**Automated press assembly machine for lined sleeves**

**Who and why**
- An integrator installs it at one customer's site. Hand pressing there leaves liners proud and bores out of size.
- We expect to build 10 machines a year, each adapted to its site.

**The part**
- Steel sleeve, 19 mm outside, 16 mm high, with a bronze liner of 10 mm bore. Together 26 g.
- Parts arrive loose and oiled, either end up. The liner is started and stands 1 mm proud.

**What it must do**
- Press the liner flush, size its bore to 10.01 mm and check every part.
- Let no part into the crate with a bore under 9.97 or over 10.08 mm, or with a proud or missing liner.
- Make 500 parts an hour. One filling lasts 24 hours.

**Loads**
- Seating force: 20 kN available.
- A sized liner may grip its tool with up to 1.2 kN.

**Site**
- Floor space 3.4 × 2.4 m with doors closed, including the customer's crate (460 × 360 × 450 mm high). Headroom 2.4 m.
- No single lift over 1,200 kg.
- 380 V three-phase, 50 Hz, 4 kW.
- Air at 0.5 MPa, at most 150 L/min of free air.
- Indoor machine shop with oil mist, three shifts.

**Safety**
- Hands kept from moving tools to ISO 13855 and ISO 13857.
- Nothing may drop when power, air or a hose fails.

**Cost**
- Build cost near €45,000, with feeding and controls.

**Maker**
- A special-machine builder with general machining, sheet metal, welding, painting and electrical shops, and regular suppliers for castings, mouldings, heat treatment, grinding, plating and catalogue parts.

## Design

**What the sleeve asks for**

500 parts an hour leaves 7.2 s for each. Seating, sizing and checking one after another in a single tool would not fit with loading, so each gets its own station and a part leaves every cycle. Parts come either end up, so the seating punch must cover the end of the sleeve as well as the liner. Then it seats a liner that is proud above, or pushes the sleeve down over one that is proud below.

**Oil for the rams, air for the rest**

At 0.5 MPa, 20 kN needs 40,000 mm² of piston. Two such presses, 60 mm each way, use 9.6 L of compressed air per cycle. That is about 480 L/min of free air at 500 parts an hour, three times the allowance. Electric servo presses would do it, but two of them strain the cost aim. I choose standard hydraulic cylinders.

A through rod lets a nut on its tail land on the cylinder cap and set the bottom of the stroke, so the part is not crushed. With bore 80 and rod 40 the area is 3,770 mm², which gives 26.4 kN at 7 MPa. Bore 63 with the same rod gives only 13 kN.

A 16 cm³ vane pump at 1,430 rpm delivers 22.9 L/min, enough to move both rams at about 48 mm/s. Its compensator strokes it back while the valves are centred.

**A straight line, not a dial**

A dial is the usual alternative. With the presses two of six stations apart and 450 mm between them, the stations lie at a radius of 260 mm. The inner posts of a four-post press would then stand 215 mm from the dial's axis, inside the dial. Open C-frames would clear it but flex sideways under load.

So six stations stand in line at 225 mm pitch: pickup, seating, idle, sizing, check and exit. The idle station gives each 446 mm press its room, with 4 mm between them.

**Two presses of one kind**

Each press closes its own force through crown, posts, the leg tops that they screw into, and bed, so the table carries only weight. The crown is 50 mm S235 plate with a 70 mm hole. As a beam over the 350 mm post pitch, loaded at its centre, it sees 26,400 × 350 / 4 over 270 × 50² / 6, about 21 MPa. Each M24 post end carries 6.6 kN, about 19 MPa. Twenty beds a year don't repay a casting pattern, so the plates are flame-cut, milled and bored. The posts are ground, chromed shaft, and bronze bushes with graphite plugs guide the moving plate.

The punch, die and mandrel are hardened and ground O1. The mandrel has a 10.03 mm land only 0.3 mm wide, which allows 0.02 mm of spring-back. A sleeve around it, pushed by a die spring, holds the part down while the land draws out. The spring gives 1.36 kN at its weakest, over the 1.2 kN grip.

The 60 mm stroke covers 18 mm of sleeve travel, 25 mm of part lift and 17 mm of clearance.

**Moving five parts at once**

The die's rim stands 2 mm above the face that the part rests on, so parts can't simply be pushed along. Five pairs of V fingers grip, lift 25 mm, advance 225 mm and lower. The rear fingers have 113 N and run to a fixed stop, which centres the part. The front ones have 78 N and spare stroke, so they press the part without moving the rear ones.

Two 50 mm air cylinders lift the beams with 980 N each; the moving frame needs roughly 330 N by estimate. A 25 mm shaft with 40 mm levers keeps both ends level. If one cylinder pushes alone, the shaft's twist lets that end lead by at most about 0.45 mm. A rodless cylinder of 245 N drives the carriage through two pins in a slot, so only the profile rails guide it.

At the exit a 200 W servo with a 10:1 head swings an arm that sweeps the part into a chute. It is far more motor than a 26 g part needs, but it starts and stops the part under control.

**Checking without a second bin**

A sprung plug with steps of 9.97 and 10.08 mm enters the bore, and a sensor reads how far the part pushes it back. That one reading is meant to tell a good part from one with a tight or wide bore, a missing liner or a liner proud at either end. For the lower end, the track has a 16 mm hole under the plug. On a plain track a part would stand on a liner that is proud underneath, whose upper end would then be as high as a good one's. Over the hole the part stands on its sleeve, and the 14 mm liner hangs free, lower by as much as it is proud. Oil and chips fall through. A reject gate would need another chute and bin. A bad part stops the machine instead, until someone removes it.

**Feeding from one filling**

24 hours at 500 an hour is 312 kg. The bin holds about 155 L, or 500 kg. It stands on its own anchored frame behind a 430 mm vibratory bowl and feeds it through a vibrating tray. Standing parts pass under the bowl's wiper; lying and stacked ones are swept off. The bowl is bare stainless steel, as paint would wear off where parts slide. A 4° linear track leads to the pickup.

**Separate units within the floor space**

One common base would weigh about 1,350 kg, over the lifting limit. The press cabinet, bowl stand, hopper and power unit therefore stand separately. The tank goes behind the cabinet and the hopper behind the bowl, which keeps the line short. The headroom lets the press cylinders stand on their crowns, where they are easy to reach.

**How the pieces are made**

At ten a year, tooling has to be avoided. The cabinet is welded 70 × 4 mm tube under a 20 mm table. Guard and stand are slotted aluminium profile, sawn and drilled. Skins, tank and bin are laser-cut sheet, bent where needed. The carriage bars are aluminium to keep them light. Cylinders, valves, rails, motors, the vibrators of tray and track, the bowl's magnet and most controls are bought.

**Hoses, cables and stops**

Four hoses drop through the right bay and run along the floor to the tank, with bends of 130 mm radius there. A partition with grommets keeps them from the electrics on the left.

Pilot check valves hold the rams when current fails, and burst valves in the lower ports shut if a hose bursts. The air valves close in mid-position, so lift and fingers stay put when current fails.

**Assembly and service**

The cabinet comes first, then press bases, lift and transfer, then moving plates, crowns and cylinders. The guard is lowered over them, and its side sills follow. Feeders and power unit join last. One screw frees each die, which lifts out between the tracks.

**Check against the brief**

- **500 parts/h:** to be tested. At full drive speed the press and transfer moves take 4.8 s in sequence, leaving 2.4 s for starting, stopping and switching. The feeders' rate is also unproven.
- **24 h filling:** met, about 38 h brim full. The bin's edge is 2.01 m up, so filling needs a lift. A lifting tipper must come with the machine, so that nobody climbs with parts; its cost and its fit, on the floor and in the 0.39 m above the bin, have to be worked out.
- **20 kN seating:** met, 26.4 kN. How flush the liner ends up is to be tested, as it depends on the setting of the stroke nut.
- **1.2 kN grip:** met, 1.36 kN with the sleeve right out. As the land leaves the liner it is 1.5 kN, or 1.35 kN from a spring 10% soft. The die spring is a wear part, good for perhaps a million strokes, or 12 weeks of three shifts.
- **Bore 10.01 mm:** to be tested; it rests on the assumed spring-back.
- **Sorting:** missed for the bore's lower end, otherwise to be tested. The 9.97 mm step goes only 12 mm into the 16 mm bore and must be longer. The 10.08 mm step tries only the upper mouth, so a way to catch a bore that widens below has to be worked out. A good part pushes the plug back 2.5 mm. A liner 1 mm proud on top makes that 2.5 + 1 = 3.5 mm, and one 1 mm proud underneath 2.5 - 1 = 1.5 mm. How small a fault the sensor tells from a good part has to be tried.
- **Floor space and headroom:** met without the tipper, 3.02 × 2.09 m and 2.11 m, with crate and signal tower.
- **1,200 kg lift:** met by estimate; the cabinet with its presses is about 1,050 kg.
- **Oil mist:** missed; the cabinet doors have no seals to keep it from the electrics. The left door, the partition's edges, the cable ways into the left bay and the operator panel's lid need them, and the closed bay's heat has to be worked out.
- **4 kW:** missed at full load. The pump motor gives 3 kW and draws about 3.5 kW; the 24 V supply, servo and feeders can add 0.86 kW. The motor idles for part of each cycle, so the buyer must say whether short peaks count. If they do, the pump has to be set to less flow.
- **150 L/min air:** met by calculation, about 50 L/min plus the filling of the tubes.
- **Nothing drops:** missed for the air axes and the rams. If a tube to the lift or the check plunger fails, only a flow control slows its fall; both need pilot check valves at their cylinders, air valves that vent the pilot lines in mid-position, and a way to let the trapped air out when a jam is cleared. The fingers let their parts fall if a grip tube fails, and need closing springs. On the rams, a burst valve shuts only at 35 L/min, so a slow leak still lets a ram sink. Their pilot check valves must move from the tank to the cylinders' lower ports, with no hose between.
- **Hand protection:** missed. The light curtain covers only 160 mm of height in front of the tools, and its beams stand 53 mm from the moving plates. Hands can pass above and below it, through the open left end and under the right-hand pane. Front and ends need fixed panels, and the front, where nothing is loaded by hand, a door instead of the curtain, locked until everything behind it stands still, before the machine runs. Whether hands can reach the tools over the guard's open top, 1.84 m up, must also be checked.
- **€45,000:** not costed; the parts list has to be priced before release. Standard cylinders, plate instead of castings, profile and the single chute serve it.

The oil hoses leave the cylinders in bends that tighten to about 50 mm radius, where 130 mm is the least allowed. They need other elbows and wider arcs before the machine runs.

One smaller point stays open. Parts fall about 0.9 m into an empty crate and may mark each other. The buyer must be asked whether such marks matter; if so, the crate needs a soft insert that breaks the fall.

The model that follows has none of the changes asked for above. All of them, the tipper included, must be settled before its release.

design.py (build123d, millimetres) builds the pieces and their assembly, and ends with product, the parts list, where each made piece names the folder of its shop programs. Its other words: bodies: what moves as one, the first standing still; joins: how the copies of a body hold; joints: a tree, each at 0 in the pose drawn; stops: copies that meet at the end of a range; loops: pins that close a linkage; springs: their two ends; cables: drawn only; order: each copy with the way it comes from, and how far; show: about six seconds of the product at work; along: threaded on before the wire is fixed; beside: lies by the product; carries: the load of its use; yearly: how many are made in a year; spec: the ratings, loads, sizes and flows of such a product; drives: what moves each axis; tools: tool points with their payload; tolerances: datums, sizes and fits that matter, by piece. Part 1 of 6:

FILE: design.py
"""Twin hydraulic press assembly machine: hopper, bowl and linear feeder, two four-post presses, finger transfer, check station, exit sweep and power unit."""

import functools
import math
from collections import defaultdict, namedtuple
from contextlib import contextmanager

from build123d import *


# Cabinet
WIDTH, DEPTH = 1750, 650
BASE_Z, TABLE_Z, TABLE_T = 150, 750, 20
TUBE, TUBE_R = 70, 6
TUBE_WALL = 4
SKIN = 2
FRAME_TOP = TABLE_Z - TABLE_T
FRAME_X, FRAME_Y = (WIDTH - TUBE) / 2, (DEPTH - TUBE) / 2
BAY_W, BAY_D, BAY_H = (WIDTH - 3 * TUBE) / 2, DEPTH - 2 * TUBE, FRAME_TOP - BASE_Z - 2 * TUBE
BAY_X, BAY_Z = (BAY_W + TUBE) / 2, (BASE_Z + FRAME_TOP) / 2
TABLE_SCREW_X = (-760, -230, 230, 760)
PAD = (230, 120, 15)
CASTOR_AT, CASTOR_HOLES, CASTOR_PLATE, CASTOR_H, WHEEL = (815, 270), (80, 60), (100, 85, 4), 128, (100, 32)
FOOT_AT = (690, 232)
DOOR_GAP, DOOR_RIM, BEND_R, DOOR_SWING = 3, 24, 2, {"left": 138.4, "right": 188.6}
DOOR_W, DOOR_H = BAY_W - 2 * DOOR_GAP, BAY_H - 2 * DOOR_GAP
HINGE_D, HINGE_L, HINGE_FLAG, HINGE_PIN, HINGE_IN = 10, 60, (11, 3), 6, 70
HINGE_X, HINGE_Y = (WIDTH - DOOR_GAP) / 2 - TUBE, -(DEPTH + HINGE_D) / 2
LATCH_X, LATCH_Z, LATCH, LATCH_BODY, LOCK_DROP = 112, 428, (30, 146, 3), (24, 130, 20), 48
KEEPER, CAM, CAM_SQUARE = (22, 100, 3), (84, 22, 5), 8
PARTITION, PARTITION_SCREWS, PARTITION_HEAD = (570, 438), (548, 300), 80  # between the electrics and the hoses

# Guard of 40 x 40 profile with 8 mm slots
PROFILE, SLOT, SLOT_LIP, SLOT_DEEP, SLOT_ROOM, CORE_BORE = 40, 8.2, 4.5, 11, 20.4, 6.8
GUARD_TOP, CAP_T = 1840, 3
GUARD_X, GUARD_Y = (WIDTH - PROFILE) / 2, (DEPTH - PROFILE) / 2
GUARD_POST = GUARD_TOP - TABLE_Z - 2 * PROFILE
GUARD_CROSS = DEPTH - 2 * PROFILE
FRONT_POSTS, REAR_POSTS = (-GUARD_X, -463, 395, GUARD_X), (-GUARD_X, -463, 305, GUARD_X)
SIDE_RAIL_Z, PANEL_RAIL_Z, CROSS_OFF = 1180, 1500, 20
HOLD_DOWN_X, HOLD_DOWN_Y = (-690, 60, 690), (-200, 200)
BRACKET, BRACKET_W, BRACKET_T, BRACKET_HOLE = 40, 36, 4, 24
PANE_T, PANE_IN, PANE_TOP_CUT, PANE_LOW_CUT = 8, 9, 102, 20  # the panes have room to grow in their slots

# Operator panel, tower, light curtain and feeder controllers
PANEL_W, PANEL_H, PANEL_DEEP, PANEL_Y = FRONT_POSTS[1] - FRONT_POSTS[0] - PROFILE, GUARD_TOP - PANEL_RAIL_Z - 1.5 * PROFILE, 110, -323
PANEL_X, PANEL_Z = (FRONT_POSTS[0] + FRONT_POSTS[1]) / 2, PANEL_RAIL_Z + (PROFILE + PANEL_H) / 2
PANEL_SCREW_Z, LID_T, LID_RIM = (-60, 60), 1.5, 26
SCREEN_AT, SCREEN_BEZEL, SCREEN_BODY, SCREEN = (-617, 1694), (190, 134, 8), (166, 118, 45), (136, 96)
BUTTON_X, BUTTON_Z, BUTTON_STEP, BUTTON_HOLE = -779, 1578, (76, 57), 22.5
TOWER_X, TOWER_Z, TOWER_D, TOWER_POLE, TOWER_BASE, TOWER_TIER = -916, 1685, 54, 236, 72, 52
TOWER_BRACKET = (58, 90, 36, 6)
CURTAIN_RODS, CURTAIN_OFF, CURTAIN_Z = ((-645, -240), (405, -240)), (22, 35), (1088, 1272)
CURTAIN, CURTAIN_ROD, CURTAIN_FOOT, CURTAIN_CLAMP = (44, 35), (16, 640), (100, 60, 12), (30, 74, 20)
CONTROLLER, CONTROLLER_AT = (70, 160, 226), (910, -255, 1018)
BOWL_CONTROLLER, BOWL_CONTROLLER_AT = (150, 60, 100), (-1030, 682)

# Presses
LINE_Y, PRESS_X = 15, (-280, 170)
PLATE_W, PLATE_D, PLATE_T, PLATE_R = 446, 340, 50, 4
POST_X, POST_Y, POST_D, POST_SPIGOT, POST_THREAD, POST_STUD = 350, 270, 35, 25, 24, 46
LEG_D, BED_Z, CROWN_Z = 50, 945, 1390
LEG_SPIGOT = (23.97, 6)
LEG_FLATS, POST_FLATS = (41, (164, 188)), (30, (372, 390))  # for spanners: across, and where along the piece
BED_TOP, CROWN_TOP = BED_Z + PLATE_T, CROWN_Z + PLATE_T
RAM_Z, RAM_T, RAM_D, RAM_NOTCH, RAM_STROKE = 1240, 30, 334, (38, 96, 10), 60
BUSH_D, BUSH_L, BUSH_FLANGE = 45, 56, (52, 4)
SHOE, LOWER_SHOE_T, UPPER_SHOE_T = (290, 310), 40, 30
SHOE_SCREWS, SHOE_DOWELS = (200, 260), (120, 260)
SHOE_EYES = 160  # threads for lifting eyes in the lower shoe's edges
DIE_BLOCK, HOLDER, BACKING_T = (240, 120, 30), (140, 100, 30), 5.6
PLATE_CLAMPS, SHOE_CLAMPS = (330, 140), (260, 140)  # holes that screw the plates to the mill
DIE_SCREWS, DIE_DOWELS, HOLDER_SCREWS, HOLDER_DOWELS = (200, 90), (100, 90), (110, 70), (100, 0)
TOOL_D, TOOL_SHANK, TOOL_HEAD, PUNCH_TIP, PILOT, PILOT_L, ROOT_R, STRIPPER = 35, 34.97, (40, 8), 17.5, 9.7, 8, 0.5, (30, 12)
STRIPPER_PROUD = 1  # beyond the punch's face
MANDREL_HEAD, MANDREL_STEM, MANDREL_NECK, MANDREL_LAND, MANDREL_LEAD = (40.8, 4), 12, 9.85, (10.03, 0.3), (9, 1.5)  # the bore springs back by 0.02
LAND_TAPER = 1  # on each side of the narrow land, so that it draws out of the liner easily
SLEEVE_HEAD, SLEEVE_D, SLEEVE_BORE, SLEEVE_FLOOR, SLEEVE_HOLE, SLEEVE_SPARE, SLEEVE_STROKE = (40.6, 4), 34.9, 32, 5, 10.5, 1, 18
DIE_SPRING = (31.5, 16.5)  # ISO 10243, for a hole of 32 and a rod of 16
COUPLING, COUPLING_FLANGE, COUPLING_SCREWS = (55, 75), (104, 15), 56
ROD_D, ROD_THREAD, ROD_PITCH, ROD_NUT = 40, 30, 1.5, (46, 15)
BORE, BARREL_D, BLOCK, TIE_ROD, TIE_PITCH = 80, 95, 110, 14, 82
FLANGE, FLANGE_SCREWS, PILOT_D = (170, 14), 136, 70
HEAD_H, CAP_Z, CAP_H, GLAND_H = 46, 240, 44, 20
PORT_Z, PORT_D, PORT_PITCH = (30, 262), 16.66, 1.337  # G3/8
PISTON_H, STROKE_NUT, TAIL_L = 40, (60, 30), 100
COVER_D, COVER_WALL, COVER_TOP, COVER_CAP = 76, 2, 1950, 3
SWITCH_BAR, SWITCH_SCREW_Z, SWITCH_SLOT = (30, 6, 220), (13, 35), 16  # slots let the bar follow the stroke nut
SWITCH_Z = (RAM_Z + 0.3, RAM_Z + RAM_T + RAM_STROKE - 6)  # the plate's edges reach them 0.3 above the bottom and 6 under the top
BURST_VALVE = (12, 11)  # its length, and how deep it lies in the lower port
HOSE_D, HOSE_END, ELBOW = 20, 80, (50, 55, 55)

# Work line and transfer
PITCH = (PRESS_X[1] - PRESS_X[0]) / 2
STATIONS = [PRESS_X[0] + k * PITCH for k in range(-1, 5)]
SHOE_TOP = BED_TOP + LOWER_SHOE_T
DIE_TOP = SHOE_TOP + DIE_BLOCK[2]
TRACK_W, TRACK_T = 40, 20
WORK_Z = DIE_TOP + TRACK_T
PART_D, PART_BORE, PART_H, LINER_D, LINER_PROUD = 19, 10, 16, 14, 1  # a sleeve whose liner comes started
NEST, NEST_SLOT, NEST_SCREWS = (75, 2), (42, 20.4), (52, 68)
TRACK_X = ((-530, -310), (-250, 140), (200, 650))
TRACK_SCREWS = (50, 100)  # from the middle of each press
CHECK_HOLE = 16  # under the plug gauge: the sleeve stands on its rim, and a liner proud underneath hangs free
LIFT, GRIP, FRONT_STROKE, CHECK = 25, 10, 15, 75  # strokes
BEAM_OFF, BEAM, BEAM_X, BEAM_Z = 80, (30, 10), (-610, 750), SHOE_TOP + 1
SPACER_T, LIFT_PLATE_T = 25, 12
LIFT_Z = BEAM_Z - SPACER_T - LIFT_PLATE_T
LIFT_TABLE_X, LIFT_TABLE_Y, LIFT_NOTCH = (400, 750), (-135, 110), (62, 84)
YOKE_X, YOKE_Y = (-610, -500), (-80, 110)
SPACER_SCREWS = ((-599, -511), (590, 730))
COLUMNS = ((-555, -5), (445, LINE_Y), (635, LINE_Y))
LIFTERS = ((-555, 66), (450, -72))
COLUMN_D, JOURNAL_D, JOURNAL_TOP = 45, 30, 1020
HOUSING, HOUSING_R, HOUSING_SCREWS, LIFT_BUSH_D = (64, 64, 60), 4, 48, 38
LIFT_BASE_T, RIGHT_BASE, LEFT_BASE = 20, ((400, 690), (-95, 70)), ((-600, -490), (-100, 110))
PILLAR_D, PILLAR_FLATS, STUD_L, RELIEF = 25, (22, (122, 140)), 15, (7.7, 3)
SYNC_D, SYNC_Y, SYNC_ARM, SYNC_PIN, SYNC_GAP = 25, 45, 40, 10, 2  # the shaft that keeps both ends of the lift level
SYNC_HUB, SYNC_TIP, SYNC_LEVER_T = (40, 38), (11, 18), 20
PILLOW, PILLOW_H, PILLOW_HOLES, PILLOW_RING, PILLOW_OFF = (20, 112, 7), 32, 90, (36, 34), 190
FORK, FORK_SLOT, FORK_SCREWS = (56, (-15, 70), 8), (18, 10.2), (40, 56)  # about the height of its slot
SYNC_Z, SYNC_SWING = BED_Z - PILLOW_H, 2 * math.degrees(math.asin(LIFT / 2 / SYNC_ARM))
SYNC_X = (COLUMNS[0][0] + HOUSING[0] / 2 + FORK[2] + SYNC_GAP, COLUMNS[1][0] - HOUSING[0] / 2 - FORK[2] - SYNC_GAP)
COMPACT, COMPACT_HOLES, COMPACT_ROD, COMPACT_NECK, LIFTER_L, CHECKER_L = 65.5, 46.5, 16, 8, 70, 145  # ISO 21287, bore 50
RAIL_X, RAIL, RAIL_PITCH, CARRIAGE, CARRIAGE_HOLES, CARRIAGE_X = (-440, 560), 15, 60, (61.4, 34, 28), 26, (-392, 282)  # profile rail 15
RAIL_Z = BEAM_Z + BEAM[1]
BAR_Z, BAR_T, BAR_OFF, BAR_X = RAIL_Z + CARRIAGE[2], 8, (45, 105), (-530, 420)
RODLESS_Y, RODLESS, RODLESS_CAP, SLIDER = -112, (40, 40), (22.5, 44, 50), (80, 44)
SLIDER_X = LIFT_TABLE_X[0] + RODLESS_CAP[0] + SLIDER[0] / 2
DRIVE_PIN, DRIVE_PINS, DRIVE_SLOT, SLIDER_GAP = (8, 20), 16, (8.2, 28), 1  # the slider only pushes: the rails alone guide the carriage
GRIPPER, GRIPPER_PLATE, GRIPPER_RODS, GRIPPER_PORTS = (42, 55, 22), (40, 8, 20), 18, (53, 92)
GRIPPER_DOWELS = (52, 94)
FINGER_W, FINGER_T, FINGER_BACK, FINGER_FOOT, FINGER_VEE, FINGER_SCREWS = 18, 10, 26, (42, 6), 120, 33
GRIP_Z = BAR_Z + BAR_T + GRIPPER[2] / 2
BRIDGE_X, BRIDGE, BRIDGE_POST, BRIDGE_OFF = 335, (30, 170, 8), (20, 34), 72.5
SPLITTER, SPLITTER_X = (60, 30, 30), 462
DISTRIBUTOR, DISTRIBUTOR_OFF = (60, 22, 20), 103
HANGER_X, HANGER_W, HANGER_T = (338, 432), 76, 10
GAUGE_BODY, GAUGE_CAP_T = (50, 34), 4
GAUGE_BORE, GAUGE_HEAD, GAUGE_POCKET, NO_GO, GO = (16, 30), (15.85, 8), (6, 18), (10.08, 20), (9.97, 12)
GAUGE_SPRING, GAUGE_CAP_SCREWS, GAUGE_SENSOR_Z = (5.5, 0.5), 34, 23.5
PAD_T, PAD_BOLTS, PAD_BOLT, PAD_SPRING, PAD_POCKET = 6, 36, (5, 40, 9, 4), (9, 0.8), (10, 7)  # the gauge's stripper plate
SWEEP_AT, SWEEP_Z, SWEEP_RANGE, ARM = (610, 175), 1104, 105, (178, 16, 10)
SWEEP_PLATE, SWEEP_POST, SWEEP_POST_Y = (84, 116, 10), (50, 25), 232
PARK_SWITCH_R, PARK_SWITCH_GAP, SWEEP_STOP_R = 54, 1, 39  # the switch senses aluminium only from close by
PARK_SWITCH_TIP = GRIP_Z + ARM[2] / 2 + PARK_SWITCH_GAP - SWEEP_Z
GEAR_HEAD, GEAR_SCREWS, SERVO, SWEEP_SHAFT = (72, 36), 50, (56, 114), 14
CHUTE, CHUTE_T, CHUTE_SLOPE, CHUTE_LUG = (400, 70, 35), 1.5, 18, (40, 66, 3)
CHUTE_PROP_X, CHUTE_PROP_FOOT = 812, 36
CHUTE_DROP, DEFLECTOR, DEFLECTOR_AT, DEFLECTOR_TILT = (360, 4), 80, 371, 42  # the floor ends early, and a plate turns the parts down into the crate
VALVE_AT, VALVE_Z, VALVE_POST, AIR_MANIFOLD, VALVE_X = (560, -112), 843, 30, (170, 60, 25), (-58, -26, 26, 58)
JUNCTION_AT, JUNCTION = (552, -170), (160, 76, 34)
JUNCTION_GLAND, JUNCTION_GLAND_X = (15, 14), 60  # for the trailing cable

# Linear feeder
PEDESTAL_X, PEDESTAL_TOP, PEDESTAL_PLATE = (-790, -650), 975, (206, 90, 10)
FEEDER_X, FEEDER, VIBRATOR_LEAN = -715, (180, 60, 75), 15
FEED_X, FEED_SLOPE, FEED_W, CHEEK_T, CHEEK_H = (-1108, -531.5), 4, 20, 3, 14
FEED_Z = PEDESTAL_TOP + PEDESTAL_PLATE[2] + FEEDER[2]
CHEEK_SCREWS, WINDOW, WINDOW_PITCH = ((-1080, 1112), (-930, 1096), (-560, 1072)), (22, 6), 38
HOLD_X, HOLD_H, HOLD_T = (-566.5, -516.5), 18.2, 2  # the cover that keeps the second part down while the first is lifted

# Bowl feeder and its stand
STAND_X, STAND_Y, STAND_Z, STAND_TOP_T, STAND_RAIL_Z = (-1545, -885), (-410, 60), (90, 760), 12, 130
BOWL_R, BOWL_WALL, BOWL_Z, BOWL_FLOOR_T = 212.5, 2, (1018, 1165), 4
SPIRAL, SPIRAL_PITCH, SPIRAL_TURNS, TONGUE = (25, 2), 37, 2.8, 180
SPIRAL_R = BOWL_R - SPIRAL[0] / 2 - 0.2
BOWL_AT = (-1290, LINE_Y - SPIRAL_R)
OUTLET_END, OUTLET_ANGLE, OUTLET_Z = 92, 34, 1116
OUTLET_WALL, OUTLET_GAP = (146, 16, 2), (24, 19.8)  # the walls close in on the linear track
GUSSET_X, GUSSET_H, GUSSET_T = (68, 176), (60, 6), 2  # props the outlet from the bowl's wall
WIPER, WIPER_AT, WIPER_GAP = (27, 40, 4), 120, 18  # standing parts pass, lying and stacked ones are swept off
BAND_R, BAND_START, BAND_ANGLE, BAND_H = BOWL_R + BOWL_WALL + 0.2, 130, 200, (70, 20)
MOUNT, MOUNT_R = (40, 20), 170
WEIGHT_SCREW_R, BOWL_SCREW_R = 100, 120
BOWL_BASE, COUNTERWEIGHT, BOWL_SKIRT, BOWL_TABLE = (420, 30), (396, 15), (1.2, 186), (340, 15)
SKIRT_R = COUNTERWEIGHT[0] / 2 + 0.4
BOWL_BASE_Z = STAND_Z[1] + STAND_TOP_T + MOUNT[1]
DRIVE_Z = (BOWL_BASE_Z + BOWL_BASE[1] + COUNTERWEIGHT[1], BOWL_Z[0] + 2 - BOWL_TABLE[1])
LEAF, LEAF_R, LEAF_LEAN, LEAF_HOLES = (32, 128, 3), 140, 30, 98  # tuned to 55 Hz, just over the drive
SEAT_T, SEAT_L, SEAT_FOOT, SEAT_FREE, LEAF_CLAMP = 20, 34, 26, 35, (28, 5)
MAGNET, MAGNET_LEAD, ARMATURE, AIR_GAP = (110, 90), 75, (110, 60, 25), 0.4  # the gap is set by a feeler, in the play of the leaves' holes

# Hopper
HOPPER_X, HOPPER_Y, HOPPER_TOP = (-1620, -1060), (270, 950), 2020
HOPPER_TUBE, HOPPER_WALL, HOPPER_TUBE_R = 40, 2, 3
SHELF_Z, SHELF_T = 1100, 6
LOW_RAIL_Z = 200
HOPPER_FOOT, ANCHOR_OFF = ((-25, 80), 60, 8), 55
BIN_Z, BIN_KNEE, BIN_MOUTH, BIN_T = (1374, 2010), 1580, 100, 3
BIN_LIP, BIN_OPENING, DIVIDER_TOP = 34, 60, 1800  # the lips hang inside the tray, and the ends leave an opening of three parts' height
TRAY, TRAY_Y = (130, 110, 2), (-60, 930)
SHAKER_Y, SHAKER = 580, (260, 110, 150)
HOOD, HOOD_TILT = (120, 84, 1.5), 35
PADDLE, PADDLE_AT, BOWL_FILL, LEVEL_SWITCH_Z = (24, 40), (-16, -168), 20, 18  # the hopper stops at one layer of parts, 7 kg

# Power unit
TANK_X, TANK_Y, TANK_Z, TANK_T = (300, 850), (1015, 1585), (60, 560), 3
TANK_RIM, TANK_LID_T, GASKET_T, SQUEEZE = (20, 20, 6), 10, 2, 0.2
GASKET_GAP = GASKET_T * (1 - SQUEEZE)
LID_Z = TANK_Z[1] + TANK_RIM[2] + GASKET_GAP + TANK_LID_T
MOTOR_AT, BELL_H = (490, 1300), 100  # IEC 100 B5
MANIFOLD_AT, MANIFOLD, OIL_VALVE_Y = (745, 1130), (90, 110, 90), 29
FILTER_AT, FILTER, RETURN_X, PIPE, PIPE_R = (722, 1270), (56, 320), 794, (18, 1.5), 36
FILLER_AT, SIGHT_AT = (800, 1470), (785, 458)
CRATE_AT, CRATE = (1160, 150), (360, 460, 450)

# Electrics
BACKPLATE, BACKPLATE_AT, BACKPLATE_POST = (650, 400, 4), (-455, BAY_Z), (16, 25)
DIN_Z, DIN_L, DUCT = (555, 325), (600, 300), (600, 40, 50)  # DIN rail EN 60715, 35 x 7.5
BOARD, BOARD_AT, STANDOFF_H = (174, 80, 1.6), (-350, 325), 10
BOARD_HOLES = [*((x, -35) for x in (-82, -27, 27, 82)), *((x, 35) for x in (-82, 0, 82))]
BANK_X, TERMINAL_Y, SUPPLY_X, INPUTS_X = (-54, 0, 54), 34, -69, 45
CHANNEL_X = [bank + x for bank in BANK_X for x in (-15, -5, 5, 15)]  # eight air valve coils, then four oil valve coils
SERVO_DRIVE, SERVO_DRIVE_AT = (55, 140, 130), (-215, 330)
ISOLATOR_AT, REGULATOR_AT, DUMP_VALVE_X, DUMP_VALVE = (150, 560), (720, 560), 590, (50, 62, 55)
COVER_LAP, EARTH_AT, CABINET_EARTH_AT = 35, (-740, 262), (-62, 255)

# Ways for hoses and cables through the table and the rear skins
HOSE_WAYS, HOSE_R = ((62, 222), (122, 222), (475, 222), (535, 222)), 130  # least radius of EN 853 2SN, DN10
CABLE_WAYS = {"left": (-745, -215), "right": (765, -205), "rear": (700, 215), "middle": (250, 222), "box": (552, -170)}
TABLE_WAY_D = 40
REAR_WAYS_X, REAR_WAY_Z = (595, 655, 715), 420
PARTITION_WAYS, PARTITION_WAY_Z = {"motors": (120, 3), "valves": (65, 7), "sensors": (10, 8), "box": (-45, 3), "feeders": (-100, 4)}, 470  # y, and how many cables pass
GROMMET_HOLE, SMALL_GROMMET_HOLE, GLAND_HOLE, WIRE_WAY_D = 35.1, 12.1, 20.5, 16
MAINS_WAY, FEEDER_WAY = (-95, 300), (0, 330)

UP, DOWN, RIGHT, LEFT, REAR, FRONT = (Vector(*v) for v in ((0, 0, 1), (0, 0, -1), (1, 0, 0), (-1, 0, 0), (0, 1, 0), (0, -1, 0)))
LOW = (Align.CENTER, Align.CENTER, Align.MIN)
CUT = Mode.SUBTRACT
NUTS = {3: (5.5, 2.4, 4), 4: (7, 3.2, 5)}  # ISO 10511: across flats, hexagon, whole height
COARSE = {3: 0.5, 4: 0.7, 5: 0.8, 6: 1, 8: 1.25, 10: 1.5, 12: 1.75, 16: 2, 24: 3}
CLEARANCE = {3: 3.4, 4: 4.5, 5: 5.5, 6: 6.6, 8: 9, 10: 11, 12: 13.5, 16: 17.5}
CAP_HEAD = {3: 5.5, 4: 7, 5: 8.5, 6: 10, 8: 13, 10: 16, 12: 18, 16: 24}
KEY = {3: 2.5, 4: 3, 5: 4, 6: 5, 8: 6, 10: 8, 12: 10, 16: 14}
SCREWS = {"Cap": "ISO4762", "Button": "ISO7380", "Countersunk": "ISO10642", "Set": "ISO4026"}

STEEL, SHEET, C45, STAINLESS, ALU, EXTRUDED = "mild steel S235", "steel DC01", "steel C45", "stainless steel 304", "aluminium 6061-T6", "aluminium 6063-T6"
GREEN, DARK_GREEN, ORANGE, SKY, BLACK = "#45b549 paint", "#1c3a24 paint", "#f08c1e paint", "#78adf5 paint", "#26262a paint"
BLACKENED, BRIGHT, BLACK_PLASTIC = "blackened steel", "steel", "black plastic"

# A hole in a piece's own coordinates. kind: drill, tap, ream, bore (flat bottom) or sink (90 degrees). A tapped hole's depth is its thread's.
Drilling = namedtuple("Drilling", "at along d depth kind through pitch")
PIECES, HOLES, PLACES = {}, defaultdict(list), defaultdict(list)
BODIES, JOINS, SPRINGS, ORDER = defaultdict(list), [], [], [[]]


def made(name, material, finish, **more):
    PIECES[name] = {"folder": name.lower().replace(" ", "_").replace("-", "_"), "material": material, "finish": finish, **more}


def bought(name, what, material, finish, grams, **more):
    PIECES[name] = {"bought": what, "material": material, "finish": finish, "grams": grams, **more}


def thread(male, d, start, end, pitch=None):
    """A thread along the piece's z axis, or between two points."""
    start, end = ([0, 0, p] if isinstance(p, (int, float)) else [round(v, 3) for v in p] for p in (start, end))
    return {"male": male, "d": d, "pitch": pitch or COARSE[d], "from": start, "to": end}


def span(size):
    return size if isinstance(size, tuple) else (-size / 2, size / 2)


def mid(pair):
    return (pair[0] + pair[1]) / 2


def long(pair):
    return pair[1] - pair[0]


def sin(angle):
    return math.sin(math.radians(angle))


def cos(angle):
    return math.cos(math.radians(angle))


def tan(angle):
    return math.tan(math.radians(angle))


def grid(x, y, z, dx, dy):
    """The corners of a level rectangle about a point."""
    return [(x + u, y + v, z) for u in sorted({-dx / 2, dx / 2}) for v in sorted({-dy / 2, dy / 2})]


def on(point, z=UP, x=None):
    """A place at the point, with the piece's z and x axes pointing as given."""
    return Plane(Vector(point), x_dir=x if x is not None else RIGHT if abs(z.X) < 0.9 else REAR, z_dir=z).location


def block(x, y, z, mode=Mode.ADD, r=0):
    """A box; each size is a width about the origin or (from, to). r rounds its upright edges."""
    x, y, z = span(x), span(y), span(z)
    with BuildSketch(Plane.XY.offset(z[0]), mode=Mode.PRIVATE) as plan:
        with Locations((mid(x), mid(y))):
            RectangleRounded(long(x), long(y), r) if r else Rectangle(long(x), long(y))
    extrude(plan.sketch, amount=long(z), mode=mode)


def rod(d, z0, z1, x=0, y=0, mode=Mode.ADD):
    with Locations((x, y, z0)):
        Cylinder(d / 2, z1 - z0, align=LOW, mode=mode)


def peg(d, length, start, way, mode=Mode.ADD):
    with Locations(on(start, way)):
        Cylinder(d / 2, length, align=LOW, mode=mode)


def hexagon(across, z0, z1, x=0, y=0, mode=Mode.ADD):
    with BuildSketch(Plane.XY.offset(z0), mode=Mode.PRIVATE) as plan:
        with Locations((x, y)):
            RegularPolygon(across / 2, 6, major_radius=False)
    extrude(plan.sketch, amount=z1 - z0, mode=mode)


def outline(points, plane=Plane.XY):
    with BuildSketch(plane, mode=Mode.PRIVATE) as shape:
        with BuildLine():
            Polyline(*points, close=True)
        make_face()
    return shape.sketch


def core_drill(hole):
    return round((hole.d - hole.pitch) * (10 if hole.d < 13 else 4) + 0.01) / (10 if hole.d < 13 else 4)


def holes(name):
    """Cuts the piece's listed holes, like ones together."""
    alike = defaultdict(list)
    for hole in HOLES[name]:
        alike[hole._replace(at=None, along=None)].append(on(hole.at, Vector(hole.along)))
    for hole, places in alike.items():
        r, deep = hole.d / 2, hole.depth
        if hole.kind == "sink":
            section = [(r, 0), (0, r)]
        elif hole.through or hole.kind == "bore" or "bought" in PIECES[name]:
            section = [(r, 0), (r, deep), (0, deep)]
        else:
            tip, end = (core_drill(hole) / 2, deep + 3 * hole.pitch) if hole.kind == "tap" else (r, deep)
            section = [(r, 0), (r, deep), *([(tip, deep), (tip, end)] if end > deep else []), (0, end + (tip / tan(59) if tip <= 12.5 else 0))]
        tool = Solid.revolve(outline([(0, 0), *section], Plane.XZ).face(), 360, Axis.Z)
        with Locations(*places):
            add(tool, mode=CUT)


def plate(name, w, d, t, r=0, cutouts=()):
    """A flat plate on z = 0. A cutout is (x, y, diameter) or (x, y, width, height)."""
    with BuildPart() as part:
        block(w, d, (0, t), r=r)
        for x, y, *size in cutouts:
            rod(size[0], 0, t, x, y, CUT) if len(size) == 1 else block((x - size[0] / 2, x + size[0] / 2), (y - size[1] / 2, y + size[1] / 2), (0, t), CUT, r=min(5, min(size) / 4))
        holes(name)
    return part.part


def shaped(name, points, t):
    with BuildPart() as part:
        extrude(outline(points), amount=t, dir=UP)
        holes(name)
    return part.part


def disc(name, d, t):
    with BuildPart() as part:
        rod(d, 0, t)
        holes(name)
    return part.part


def bar(name, w, h, length):
    with BuildPart() as part:
        block(w, h, (0, length))
        holes(name)
    return part.part


def tube(name, length, side=TUBE, wall=TUBE_WALL, r=TUBE_R):
    with BuildPart() as part:
        with BuildSketch():
            RectangleRounded(side, side, r)
            RectangleRounded(side - 2 * wall, side - 2 * wall, r - wall, mode=CUT)
        extrude(amount=length)
        holes(name)
    return part.part


@functools.cache
def profile_section():
    face, lip, floor = PROFILE / 2, PROFILE / 2 - SLOT_LIP, PROFILE / 2 - SLOT_DEEP
    side = [(SLOT / 2, face), (SLOT / 2, lip), (SLOT_ROOM / 2, lip), (SLOT_ROOM / 2, lip - 3), (SLOT_ROOM / 2 - (lip - 3 - floor), floor)]
    with BuildSketch(mode=Mode.PRIVATE) as section:
        RectangleRounded(PROFILE, PROFILE, 2)
        with PolarLocations(0, 4):
            Polygon(*[(-x, y) for x, y in side], *side[::-1], align=None, mode=CUT)
        with GridLocations(30, 30, 2, 2):
            Rectangle(5, 5, mode=CUT)
        Circle(CORE_BORE / 2, mode=CUT)
    return section.sketch


def profile(name, length):
    with BuildPart() as part:
        extrude(profile_section(), amount=length)
        holes(name)
    return part.part


def turned(name, section):
    """A piece turned about z; its half section is a list of (radius, z)."""
    with BuildPart() as part:
        revolve(outline(section, Plane.XZ), Axis.Z)
        holes(name)
    return part.part


def shaft(*steps, edge=0.5, bore=0):
    """The half section of a stepped shaft or bush, from (diameter, z from, z to), with both ends chamfered."""
    outside = [(d / 2, z) for d, *ends in steps for z in ends]
    (r0, z0), (r1, z1), r = outside[0], outside[-1], bore / 2
    outside = [(r0 - edge, z0), (r0, z0 + edge), *outside[1:-1], (r1, z1 - edge), (r1 - edge, z1)]
    return [(r + 0.5, z0), *outside, (r + 0.5, z1), (r, z1 - 0.5), (r, z0 + 0.5)] if bore else [(0, z0), *outside, (0, z1)]


def filleted(name, section):
    """A turned piece for hardening, with a radius at the root of each shoulder."""
    roots = [b for a, b, c in zip(section, section[1:], section[2:]) if a[1] == b[1] and a[0] - ROOT_R > b[0] == c[0]]
    with BuildPart() as part:
        with BuildSketch(Plane.XZ) as half:
            add(outline(section))
            fillet([v for v in half.vertices() if any(math.dist((v.X, v.Y), root) < 0.01 for root in roots)], ROOT_R)
        revolve(axis=Axis.Z)
        holes(name)
    return part.part


def with_flats(piece, across, z):
    with BuildPart() as part:
        add(piece)
        for y in ((-across, -across / 2), (across / 2, across)):
            block(2 * across, y, z, CUT)
    return part.part


def coil_spring(outer, wire, length):
    """At its fitted length."""
    with BuildPart() as spring:
        rod(outer, 0, length)
        rod(outer - 2 * wire, 0, length, mode=CUT)
    return spring.part


def fold(line, t, plane):
    """The section of a bent sheet, from the corners of its middle line."""
    with BuildSketch(plane, mode=Mode.PRIVATE) as section:
        with BuildLine():
            FilletPolyline(*line, radius=max(BEND_R, t) + t / 2)
        trace(line_width=t)
    return section.sketch


def channel_line(width, height, t):
    return [(-(width - t) / 2, height), (-(width - t) / 2, t / 2), ((width - t) / 2, t / 2), ((width - t) / 2, height)]


def folded(name, line, t, length):
    """A sheet bent along x; line is its middle line as (y, z)."""
    with BuildPart() as part:
        extrude(fold(line, t, Plane.YZ), amount=length, dir=RIGHT)
        holes(name)
    return part.part


def tray(name, w, h, rim, t, cutouts=()):
    """A sheet with four rims bent up."""
    corner = max(BEND_R, t) + t
    with BuildPart() as part:
        extrude(fold(channel_line(h, rim, t), t, Plane.YZ), amount=w / 2 - corner, both=True)
        extrude(fold(channel_line(w, rim, t), t, Plane.XZ), amount=h / 2 - corner, both=True)
        for x, y, *size in cutouts:
            rod(size[0], 0, t, x, y, CUT) if len(size) == 1 else block((x - size[0] / 2, x + size[0] / 2), (y - size[1] / 2, y + size[1] / 2), (0, t), CUT, r=2)
        holes(name)
    return part.part


def piece_of(copy):
    return copy.rpartition("-")[0]


def place_of(copy):
    return PLACES[piece_of(copy)][int(copy.rpartition("-")[2]) - 1]


def body_of(copy):
    return next(body for body, copies in BODIES.items() if copy in copies)


def new(name, place, body="frame"):
    PLACES[name].append(place if isinstance(place, Location) else Pos(*place))
    BODIES[body].append(f"{name}-{len(PLACES[name])}")
    return BODIES[body][-1]


def step(copies, way, travel, **more):
    ORDER[-1].append({"put": list(copies), "from": [round(v, 4) for v in way], "travel": travel, **more})
    return copies


def onward(last, moves):
    """Lengthens a step's way out by further straight moves."""
    first = Vector(last.pop("from")) * last.pop("travel")
    last["path"] = [[round(v, 2) for v in move] for move in (first, *moves) if move.length > 0.1]


@contextmanager
def then(*moves):
    """What is put inside leaves by its own way, and then by these moves."""
    start = len(ORDER[-1])
    yield
    for last in ORDER[-1][start:]:
        if "put" in last:
            onward(last, moves)


@contextmanager
def through_rear_bay():
    """What is put inside comes through the cabinet's open rear bay."""
    start = len(ORDER[-1])
    yield
    for last in ORDER[-1][start:]:
        free = sum((place_of(copy).position for copy in last["put"]), Vector()) / len(last["put"]) + Vector(last["from"]) * last["travel"]
        onward(last, (UP * (BAY_Z - free.Z) + FRONT * free.Y, RIGHT * (BAY_X - free.X), REAR * DEPTH))


def put(name, place, way=UP, travel=100, body="frame"):
    """Adds a copy, and the step that brings it in from that way."""
    return step([new(name, place, body)], way, travel)[0]


def put_all(name, places, way=UP, travel=100, body="frame"):
    return step([new(name, place, body) for place in places], way, travel)


def put_unit(parts, place, way=UP, travel=100, body="frame"):
    """A bought unit in one step; a part is a name, or (name, body)."""
    return step([new(part, place, body) if isinstance(part, str) else new(part[0], place, part[1]) for part in parts], way, travel)


@contextmanager
def aside(name, way=UP, travel=100):
    """What is put inside is built on a bench and brought in as one."""
    ORDER.append([])
    yield
    steps = ORDER.pop()
    ORDER[-1].append({"group": name, "steps": steps})
    step(["@" + name], way, travel)


def join(how, copy, *others):
    JOINS.extend([copy, other, how] for other in others)


def drill(copy, at, way, d, depth, kind="drill", through=True, pitch=0):
    """Lists a hole for the copy's piece, from a point and a way in the product."""
    back = place_of(copy).inverse()
    start, end = (back * Pos(Vector(at))).position, (back * Pos(Vector(at) + way)).position
    hole = Drilling(tuple(round(v, 3) + 0.0 for v in start), tuple(round(v, 5) + 0.0 for v in end - start), d, round(depth, 2), kind, through, pitch or (COARSE[d] if kind == "tap" else 0))
    if hole not in HOLES[piece_of(copy)]:
        HOLES[piece_of(copy)].append(hole)


def tap(copy, at, way, d, used, stock, pitch=0):
    """A thread for a screw that goes in by used: right through if the stock leaves no floor."""
    depth = used + max(2, math.ceil(1.6 * (pitch or COARSE[d])))
    through = stock < depth + 3 * (pitch or COARSE[d]) + 0.3 * d + 2 and ("bought" not in PIECES[piece_of(copy)] or stock < used + 3)
    drill(copy, at, way, d, stock if through else depth, "tap", through, pitch)


def bolt(kind, d, length, points, way, through, into=None, sunk=0, locked=False, nuts=False):
    """Screws at points on the outer face, with their holes. through: (copy, thickness) of each piece that they pass; into: the same for the tapped one, or None for nuts of any kind."""
    name = f"{kind} screw M{d}x{length}" + " with thread lock" * locked
    PIECES[name] = {"bought": f"{SCREWS[kind]} M{d}x{length}", "finish": "zinc steel" if kind == "Button" else BLACKENED}
    for point in map(Vector, points):
        grip = 0
        for copy, thick in through:
            if copy:
                drill(copy, point + way * grip, way, CLEARANCE[d], thick)
            grip += thick
        if kind == "Countersunk":
            drill(through[0][0], point, way, round(2.24 * d + 0.1, 1), 0, "sink")
        elif sunk == SLOT_DEEP and PIECES[piece_of(through[0][0])]["material"] == EXTRUDED:
            drill(through[0][0], point, way, CAP_HEAD[d] + 1, SLOT_LIP + 1.5, through=False)
        elif sunk:
            drill(through[0][0], point, way, CAP_HEAD[d] + (1 if d < 8 else 2), sunk, "bore")
        if into:
            tap(into[0], point + way * grip, way, d, length + sunk - grip, into[1])
    body = body_of((into or through[0])[0])
    put_all(name, [on(Vector(p) + way * sunk, -way) for p in points], -way, length + sunk + 5, body)
    if nuts:
        PIECES[f"Lock nut M{d}"] = {"bought": f"ISO10511 M{d}", "finish": "zinc steel"}
        put_all(f"Lock nut M{d}", [on(Vector(p) + way * grip, way) for p in points], way, 15, body)


def rivet_nuts(d, copy, points, way):
    """Blind nuts that are set in a tube's wall, at points on its face."""
    for point in points:
        drill(copy, point, way, RIVET_NUT[d][0], TUBE_WALL)
    join("crimp", copy, *put_all(f"Rivet nut M{d}", [on(p, -way) for p in points], -way, 20))


def dowels(d, length, points, way, through, into):
    """Pins through holes that are reamed in both pieces; each is pressed into the second, whose hole is 0.02 under."""
    name = f"Dowel pin {d}x{length}"
    PIECES[name] = {"bought": f"ISO2338 {d}x{length}"}
    for point in map(Vector, points):
        grip = 0
        for copy, thick in (*through, into):
            if copy:
                drill(copy, point + way * grip, way, round(d - 0.02 * (copy == into[0]), 2), thick, "ream")
            grip += thick
    pins = put_all(name, [on(p, way) for p in points], -way, length + 5, body_of(into[0]))
    join("press", into[0], *pins)


def fit_spring(name, top, length, upper, lower):
    """A compression spring that comes up from below, between two bodies."""
    copy = put(name, on(top, DOWN), DOWN, length + 40, upper)
    SPRINGS.append({"copy": copy, "from": [upper, list(top)], "to": [lower, list(top + DOWN * length)]})


def slot_nuts(points, way, slot):
    """Hammer nuts under the lips of a slot that runs along slot, in the face that way enters."""
    for point in points:
        seat = Vector(point) + way * SLOT_LIP
        step([new("Slot nut", on(seat, -way, slot))], -way, 15, turn={"at": list(seat), "axis": list(-way), "angle": 90})


def butt(crossing, ending, point, way):
    """The joint of two profiles: a screw from the floor of one's slot into the other's core."""
    bolt("Cap", 8, 50, [Vector(point) - way * PROFILE / 2], way, [(crossing, PROFILE)], (ending, 100), sunk=SLOT_DEEP)


def copies(name, piece):
    return [place * piece for place in PLACES[name]]


# Standard parts
@functools.cache
def make_screw(kind, d, length):
    with BuildPart() as screw:
        tip = [(0, -length), (0.4 * d, -length), (d / 2, -length + 0.1 * d)]
        top = {"Cap": d, "Button": 0.55 * d}.get(kind, 0)
        head = {"Cap": [(d / 2, 0), (CAP_HEAD[d] / 2, 0), (CAP_HEAD[d] / 2, 0.9 * d), (CAP_HEAD[d] / 2 - 0.1 * d, d)],
                "Button": [(d / 2, 0), (0.95 * d if d < 6 else 0.875 * d, 0), (0.95 * d if d < 6 else 0.875 * d, 0.08 * d), (0.72 * d, 0.36 * d), (0.4 * d, top)],
                "Countersunk": [(d / 2, -0.62 * d), (1.12 * d, 0)], "Set": [(d / 2, 0)]}[kind]
        revolve(outline([*tip, *head, (0, top)], Plane.XZ), Axis.Z)
        hexagon(KEY[d] if kind == "Cap" else d / 2 if kind == "Set" else 0.62 * d, top - (0.55 if kind in ("Cap", "Set") else 0.35) * d, top, mode=CUT)
    return screw.part


def make_dowel(d, length):
    with BuildPart() as pin:
        rod(d, 0, length)
        chamfer(pin.edges().filter_by(GeomType.CIRCLE), 0.1 * d)
    return pin.part


def nut(d, across, height):
    with BuildPart() as part:
        hexagon(across, 0, height)
        revolve(outline([(d / 2, 0), (across / 2, 0), (0.6 * across, 0.06 * across), (0.6 * across, height - 0.06 * across), (across / 2, height), (d / 2, height)], Plane.XZ), Axis.Z, mode=Mode.INTERSECT)
    return part.part


def make_lock_nut(d):
    across, flats, height = NUTS[d]
    with BuildPart() as part:
        add(nut(d, across, flats))
        revolve(outline([(d / 2, flats), (0.47 * across, flats), (0.4 * across, height), (d / 2, height)], Plane.XZ), Axis.Z)
    return part.part


RIVET_NUT, RIVET_HEAD_T = {6: (9, 13, 6.5, 16.5, 7.2), 8: (11, 16, 8, 19, 9)}, 1.5  # hole, head, thread, body and neck, to the supplier's data sheet
for size, grams in ((6, 4.7), (8, 7.31)):
    threaded, deep = RIVET_NUT[size][2:4]
    bought(f"Rivet nut M{size}", f"blind rivet nut M{size}, flat head, sheet 3-5.5, steel", "zinc steel", "zinc steel", grams, threads=[thread(False, size, threaded - deep, -deep)])


def make_rivet_nut(d):
    hole, head, threaded, deep, neck = RIVET_NUT[d]  # as sold; setting folds its neck to a collar behind the wall
    body = hole - 0.1
    with BuildPart() as part:
        rod(head, 0, RIVET_HEAD_T)
        rod(body, -deep, 0)
        chamfer(part.faces().sort_by(Axis.Z)[0].edges(), 0.4)
        with Locations((0, 0, -deep / 2 - 0.3)), PolarLocations(body / 2, 24):  # straight knurl
            Box(0.3, 0.06 * body, deep - 0.6, mode=CUT)
        rod(d, -deep, RIVET_HEAD_T, mode=CUT)
        rod(neck, threaded - deep, RIVET_HEAD_T, mode=CUT)
    return part.part


bought("Slot nut", "hammer nut for profile 40, slot 8, M6, steel", "mild steel", "zinc steel", 4.6, threads=[thread(False, 6, 2.2, -5)])


def make_slot_nut():
    with BuildPart() as part:
        extrude(outline([(-9.5, 0), (-9.5, -2.5), (-7, -5), (7, -5), (9.5, -2.5), (9.5, 0)], Plane.YZ), amount=3.9, both=True)
        for width, height, mode in ((19, -5, Mode.INTERSECT), (7.8, 2.2, Mode.ADD)):
            with BuildSketch() as plan:
                Rectangle(7.8, width)
                fillet([v for v in plan.vertices() if v.X * v.Y > 0], 3.5)
            extrude(amount=height, mode=mode)
        rod(6, -5, 3, mode=CUT)
    return part.part


# Pump motor, to the supplier's data sheet
IEC_MOTOR_P = 250  # flange diameter
IEC_MOTOR_LA = 13  # flange thickness
IEC_MOTOR_BOLTS = 215  # bolt circle M, four holes at 45 degrees
IEC_MOTOR_HOLE = 15  # clear holes
IEC_MOTOR_N = 180  # spigot diameter j6
IEC_MOTOR_T = 4  # spigot height
IEC_MOTOR_NECK = 180  # diameter behind the flange
IEC_MOTOR_D = 28  # shaft diameter
IEC_MOTOR_E = 60  # shaft length from the flange's face
IEC_MOTOR_F = 8  # key width
IEC_MOTOR_GA = 31  # shaft's underside to the key's top
IEC_MOTOR_KEY = 50  # key length
IEC_MOTOR_TAP = 10  # centre thread in the shaft's end
IEC_MOTOR_AC = 196  # housing diameter over the fins
IEC_MOTOR_LB = 312  # length behind the flange's face
IEC_MOTOR_AD = 150  # axis to the top of the terminal box
IEC_MOTOR_BOX = 105  # terminal box width and length


def make_iec_motor_housing():
    front, back = -0.19 * IEC_MOTOR_AC - IEC_MOTOR_LA, -IEC_MOTOR_LB + 0.4 * IEC_MOTOR_AC  # the finned part
    with BuildPart() as housing:
        with BuildSketch(Plane.XY.offset(front)):
            Circle(IEC_MOTOR_AC * 0.44)
            with PolarLocations(IEC_MOTOR_AC * 0.45, 36):
                Rectangle(IEC_MOTOR_AC * 0.1, IEC_MOTOR_AC * 0.018)
            Circle(IEC_MOTOR_AC / 2, mode=Mode.INTERSECT)
        extrude(amount=back - front)
        with Locations((0, 0, front)):
            Cylinder(IEC_MOTOR_AC * 0.48, IEC_MOTOR_AC * 0.12, align=(Align.CENTER, Align.CENTER, Align.MAX))  # front shield
            Cylinder(IEC_MOTOR_NECK / 2, -front, align=(Align.CENTER, Align.CENTER, Align.MIN))
        with Locations((0, 0, -IEC_MOTOR_LA / 2)):
            Cylinder(IEC_MOTOR_P / 2, IEC_MOTOR_LA)
        with Locations((0, 0, IEC_MOTOR_T / 2)):
            Cylinder(IEC_MOTOR_N / 2, IEC_MOTOR_T)
        with PolarLocations(IEC_MOTOR_BOLTS / 2, 4, 45):
            Cylinder(IEC_MOTOR_HOLE / 2, 2 * IEC_MOTOR_LA, mode=Mode.SUBTRACT)
        with Locations((0, IEC_MOTOR_AD - 1, front - IEC_MOTOR_BOX * 0.62)):
            Box(IEC_MOTOR_BOX, IEC_MOTOR_AD - IEC_MOTOR_AC * 0.4, IEC_MOTOR_BOX, align=(Align.CENTER, Align.MAX, Align.CENTER))  # terminal box
        with Locations((0, IEC_MOTOR_AD - 4, front - IEC_MOTOR_BOX * 0.62)):
            Box(IEC_MOTOR_BOX + 4, 8, IEC_MOTOR_BOX + 4)  # its lid
            with GridLocations(IEC_MOTOR_BOX - 10, 0.1, 2, 1):
                with Locations((0, 4, IEC_MOTOR_BOX / 2 - 5), (0, 4, 5 - IEC_MOTOR_BOX / 2)):
                    Box(6, 2, 6, mode=Mode.SUBTRACT)  # screws, sunk
        with Locations(Location((IEC_MOTOR_BOX / 2, (IEC_MOTOR_AD + IEC_MOTOR_AC / 2) / 2 - 4, front - IEC_MOTOR_BOX * 0.62), (0, 90, 0))):
            Cylinder(IEC_MOTOR_AD * 0.08, 6)  # cable entry, plugged
        Cylinder(IEC_MOTOR_D / 2 + 0.1, 3 * IEC_MOTOR_LB, mode=Mode.SUBTRACT)
    return housing.part


def make_iec_motor_cowl():
    with BuildPart() as cowl:
        with Locations((0, 0, -IEC_MOTOR_LB)):
            Cylinder(IEC_MOTOR_AC / 2, IEC_MOTOR_AC * 0.4, align=(Align.CENTER, Align.CENTER, Align.MIN))
        fillet(cowl.edges().group_by(Axis.Z)[0], IEC_MOTOR_AC * 0.05)
        with Locations((0, 0, 3 - IEC_MOTOR_LB)):
            Cylinder(IEC_MOTOR_AC * 0.47, IEC_MOTOR_AC, align=(Align.CENTER, Align.CENTER, Align.MIN), mode=Mode.SUBTRACT)
        with BuildSketch(Plane.XY.offset(-IEC_MOTOR_LB)):
            for k in (0.36, 0.3, 0.24, 0.18, 0.12):
                Circle(IEC_MOTOR_AC * (k + 0.018))
                Circle(IEC_MOTOR_AC * (k - 0.018), mode=Mode.SUBTRACT)
            with PolarLocations(0, 3):
                Rectangle(IEC_MOTOR_AC, IEC_MOTOR_AC * 0.04, mode=Mode.SUBTRACT)  # spokes
        extrude(amount=4, mode=Mode.SUBTRACT)  # air grille
    return cowl.part


def make_iec_motor_shaft():
    with BuildPart() as shaft:
        with Locations((0, 0, IEC_MOTOR_E)):
            Cylinder(IEC_MOTOR_D / 2, IEC_MOTOR_E + IEC_MOTOR_LB - 0.1 * IEC_MOTOR_AC, align=(Align.CENTER, Align.CENTER, Align.MAX))
        chamfer(shaft.edges().group_by(Axis.Z)[-1], IEC_MOTOR_D * 0.05)
        with Locations((0, IEC_MOTOR_GA - IEC_MOTOR_D / 2, IEC_MOTOR_E / 2)):
            Box(IEC_MOTOR_F, IEC_MOTOR_D / 2, IEC_MOTOR_KEY, align=(Align.CENTER, Align.MAX, Align.CENTER))  # key
        with Locations((0, 0, IEC_MOTOR_E)):
            Cylinder(IEC_MOTOR_TAP / 2, 4 * IEC_MOTOR_TAP, mode=Mode.SUBTRACT)
        with Locations((0, 0, -IEC_MOTOR_LB + 0.2 * IEC_MOTOR_AC)):
            Cylinder(IEC_MOTOR_AC * 0.1, IEC_MOTOR_AC * 0.16)  # fan
            with PolarLocations(IEC_MOTOR_AC * 0.22, 7):
                Box(IEC_MOTOR_AC * 0.28, 3, IEC_MOTOR_AC * 0.16)
    return shaft.part


# Cabinet
for name in ("Frame post", "Frame front low rail", "Frame rear low rail", "Frame front top rail", "Frame rear top rail", "Frame mullion", "Frame cross tube", "Corner pad right", "Corner pad left", "Left floor sheet", "Right floor sheet", "Partition", "Partition head", "Left skin", "Right skin", "Rear skin", "Rear cover", "Door keeper", "Backplate post", "Table"):
    made(name, STEEL, GREEN)
made("Left door", SHEET, GREEN)
made("Right door", SHEET, GREEN)
made("Latch cam", STEEL, "zinc steel")


def make_frame_post():
    return tube("Frame post", FRAME_TOP - BASE_Z)


def make_frame_front_low_rail():
    return tube("Frame front low rail", WIDTH - 2 * TUBE)


def make_frame_front_top_rail():
    return tube("Frame front top rail", WIDTH - 2 * TUBE)


def make_frame_rear_low_rail():
    return tube("Frame rear low rail", WIDTH - 2 * TUBE)


def make_frame_rear_top_rail():
    return tube("Frame rear top rail", WIDTH - 2 * TUBE)


def make_frame_mullion():
    return tube("Frame mullion", BAY_H)


def make_frame_cross_tube():
    return tube("Frame cross tube", BAY_D)


def make_corner_pad_right():
    return plate("Corner pad right", *PAD, r=5)


def make_corner_pad_left():
    return plate("Corner pad left", *PAD, r=5)


SKIN_GAP = 0.1  # the seam round a skin that is welded into its bay


def make_left_floor_sheet():
    return plate("Left floor sheet", BAY_W - SKIN_GAP, BAY_D - SKIN_GAP, SKIN)


def make_right_floor_sheet():
    return plate("Right floor sheet", BAY_W - SKIN_GAP, BAY_D - SKIN_GAP, SKIN)


def make_partition():
    return plate("Partition", *PARTITION, SKIN, r=5)


def make_partition_head():
    return plate("Partition head", BAY_D - SKIN_GAP, PARTITION_HEAD - SKIN_GAP, SKIN)


def make_left_skin():
    return plate("Left skin", BAY_D - SKIN_GAP, BAY_H - SKIN_GAP, SKIN)


def make_right_skin():
    return plate("Right skin", BAY_D - SKIN_GAP, BAY_H - SKIN_GAP, SKIN)


def make_rear_skin():
    return plate("Rear skin", BAY_W - SKIN_GAP, BAY_H - SKIN_GAP, SKIN)


def make_rear_cover():
    return plate("Rear cover", BAY_W + 2 * COVER_LAP, BAY_H + 2 * COVER_LAP, SKIN, r=5)


def make_door_keeper():
    return plate("Door keeper", *KEEPER)


BACKPLATE_POST_SECTION = shaft((BACKPLATE_POST[0], 0, BACKPLATE_POST[1]))


def make_backplate_post():
    return turned("Backplate post", BACKPLATE_POST_SECTION)


def make_table():
    return plate("Table", WIDTH, DEPTH, TABLE_T, r=TUBE_R)


def latch_cutout(side):
    return side * (LATCH_X - BAY_X), BAY_Z - LATCH_Z, LATCH_BODY[0] + 0.6, LATCH_BODY[1] + 0.6


def make_left_door():
    return tray("Left door", DOOR_W, DOOR_H, DOOR_RIM, SKIN, [latch_cutout(-1)])


def make_right_door():
    return tray("Right door", DOOR_W, DOOR_H, DOOR_RIM, SKIN, [latch_cutout(1)])

def make_latch_cam():
    return plate("Latch cam", (-CAM[1] / 2, CAM[0] - CAM[1] / 2 - 2), CAM[1], CAM[2], r=5, cutouts=[(0, 0, CAM_SQUARE + 0.2, CAM_SQUARE + 0.2)])


CASTOR = "swivel castor, top plate 100 x 85, 100 x 32 nylon, 300 kg"
bought("Castor fork", CASTOR, "mild steel", "zinc steel", 620)
bought("Castor wheel", CASTOR, "PA6", "white plastic", 230)
CASTOR_AXLE = (32, 0, WHEEL[0] / 2 - CASTOR_H)


def make_castor_fork():
    x, _, z = CASTOR_AXLE
    with BuildPart() as fork:
        block(*CASTOR_PLATE[:2], (-CASTOR_PLATE[2], 0), r=8)
        rod(66, -22, -CASTOR_PLATE[2])
        for y in (-WHEEL[1] / 2 - 2, WHEEL[1] / 2 + 5):
            extrude(outline([(-25, -20), (25, -20), (x + 14, z), (x + 8, z - 13), (x - 12, z - 13)], Plane.XZ.offset(-y)), amount=3, dir=FRONT)
        peg(12, WHEEL[1] + 20, (x, -WHEEL[1] / 2 - 10, z), REAR)
        holes("Castor fork")
    return fork.part


def make_castor_wheel():
    start = Vector(CASTOR_AXLE) + FRONT * WHEEL[1] / 2
    with BuildPart() as wheel:
        peg(WHEEL[0], WHEEL[1], start, REAR)
        fillet(wheel.edges().filter_by(GeomType.CIRCLE), 4)
        peg(24, WHEEL[1] + 3.6, start + FRONT * 1.8, REAR)
        peg(12.2, WHEEL[1] + 4, start + FRONT * 2, REAR, CUT)
    return wheel.part


def foot(d, base, height):
    with BuildPart() as part:
        revolve(outline([(0, 0), (base / 2, 0), (base / 2, base / 10), (d, base / 4), (0, base / 4)], Plane.XZ), Axis.Z)
        hexagon(1.25 * d, base / 4, base / 4 + d / 2)
        rod(d, base / 4, height)
    return part.part


bought("Machine foot", "levelling foot M16 x 150, base 80, 800 kg", "steel", "zinc steel", 420, threads=[thread(True, 16, 30, 180)])
bought("Stand foot", "levelling foot M8 x 100, base 40, 200 kg", "steel", "zinc steel", 60, threads=[thread(True, 8, 15, 112)])
PIECES["Nut M16"] = {"bought": "ISO4032 M16", "finish": "zinc steel"}
PIECES["Nut M24"] = {"bought": "ISO4032 M24", "finish": BLACKENED}
PIECES["Nut M8"] = {"bought": "ISO4032 M8", "finish": "zinc steel"}
PIECES["Nut M10"] = {"bought": "ISO4032 M10", "finish": "zinc steel"}
NUT_M8, NUT_M10, NUT_M16, NUT_M24 = (8, 13, 6.8), (10, 16, 8.4), (16, 24, 14.8), (24, 36, 21.5)


def make_machine_foot():
    return foot(16, 80, 180)


def make_stand_foot():
    return foot(8, 40, 112)


def make_nut_m8():
    return nut(*NUT_M8)


def make_nut_m10():
    return nut(*NUT_M10)


def make_nut_m16():
    return nut(*NUT_M16)


def make_nut_m24():
    return nut(*NUT_M24)


HINGE_NAME = "weld-on flag hinge 10 x 60, pin 6"
bought("Hinge post half", HINGE_NAME, "mild steel", GREEN, 30)
bought("Hinge door half", HINGE_NAME, "mild steel", GREEN, 16)


def knuckle(z, side):
    rod(HINGE_D, *z)
    block(tuple(sorted((0, side * HINGE_FLAG[0]))), (HINGE_D / 2 - HINGE_FLAG[1], HINGE_D / 2), z)


def make_hinge_post_half():
    with BuildPart() as half:
        for z in ((-HINGE_L / 2, -HINGE_L / 4), (HINGE_L / 4, HINGE_L / 2)):
            knuckle(z, 1)
        rod(HINGE_PIN, *span(HINGE_L))
    return half.part


def make_hinge_door_half():
    with BuildPart() as half:
        knuckle(span(HINGE_L / 2 - 0.4), -1)
        rod(HINGE_PIN + 0.1, *span(HINGE_L), mode=CUT)
    return half.part


LATCH_NAME = "flush swing-handle cabinet latch 30 x 146 with lock"
bought("Latch housing", LATCH_NAME, "zinc", DARK_GREEN, 160)
bought("Latch spindle", LATCH_NAME, "zinc", "chrome", 30)
bought("Latch strap", "clamping strap for flush cabinet latch", "mild steel", "zinc steel", 25)
PIECES["Washer M6"] = {"bought": "ISO7089 M6"}
CAM_BACK, WASHER_M6 = DOOR_RIM + KEEPER[2] + 1, (6.4, 12, 1.6)


def make_latch_housing():
    with BuildPart() as housing:
        with BuildSketch():
            SlotOverall(LATCH[1], LATCH[0], rotation=90)
        extrude(amount=-LATCH[2])
        with BuildSketch(Plane.XY.offset(-LATCH[2])):  # the seam round the swing handle
            SlotOverall(LATCH[1] - 8, LATCH[0] - 8, rotation=90)
            SlotOverall(LATCH[1] - 10, LATCH[0] - 10, rotation=90, mode=CUT)
        extrude(amount=1.5, mode=CUT)
        block(LATCH_BODY[0], LATCH_BODY[1], (0, LATCH_BODY[2]), r=11.5)
        rod(14.2, -LATCH[2], LATCH_BODY[2], 0, LOCK_DROP, CUT)
        rod(18.2, -LATCH[2], 0, 0, LOCK_DROP, CUT)
        holes("Latch housing")
    return housing.part


def make_latch_spindle():
    with BuildPart() as spindle:
        rod(18, -LATCH[2] - 1, 0, 0, LOCK_DROP)
        rod(14, 0, CAM_BACK, 0, LOCK_DROP)
        block(CAM_SQUARE, (LOCK_DROP - CAM_SQUARE / 2, LOCK_DROP + CAM_SQUARE / 2), (CAM_BACK, CAM_BACK + CAM[2] - 0.2), r=2.2)
        block(2, (LOCK_DROP - 4, LOCK_DROP + 4), (-LATCH[2] - 1, 0), CUT)
        holes("Latch spindle")
    return spindle.part


def make_washer_m6():
    bore, outside, t = WASHER_M6
    return turned("Washer M6", [(bore / 2, 0), (outside / 2, 0), (outside / 2, t), (bore / 2, t)])


def make_latch_strap():
    with BuildPart() as strap:
        block(LATCH_BODY[0] + 8, 50, (SKIN, LATCH_BODY[2] + 2))
        block(LATCH_BODY[0] + 4, 50, (SKIN, LATCH_BODY[2]), CUT)
        holes("Latch strap")
    return strap.part


# Electrics in the cabinet
made("Backplate", "galvanised steel DX51D", "zinc steel")
made("Valve driver board", "FR4", "green")
bought("Long DIN rail", "DIN rail 35 x 7.5, 600 long", "mild steel", "zinc steel", 200)
bought("Short DIN rail", "DIN rail 35 x 7.5, 300 long", "mild steel", "zinc steel", 100)
bought("Cable duct", "slotted cable duct 40 x 50, 600 long", "PVC", "grey plastic", 220)
bought("Circuit breaker", "circuit breaker 3-pole C16, 400 V, DIN rail clip", "PA6", "white plastic", 340)
for name, amps in (("Supply breaker", 4), ("Servo breaker", 4), ("Feeder breaker", 6)):
    bought(name, f"circuit breaker 1-pole with neutral C{amps}, 230 V, DIN rail clip", "PA6", "white plastic", 120)
bought("Fuse row", "row of 4 fuse terminals with 5 x 20 fuses, three of 2 A and one of 6.3 A, 24 V, DIN rail clip", "PA6", "grey plastic", 70)
bought("Feeder contactor", "contactor 9 A with mirror contact, coil 24 V DC, DIN rail clip", "PA6", "dark grey plastic", 350)
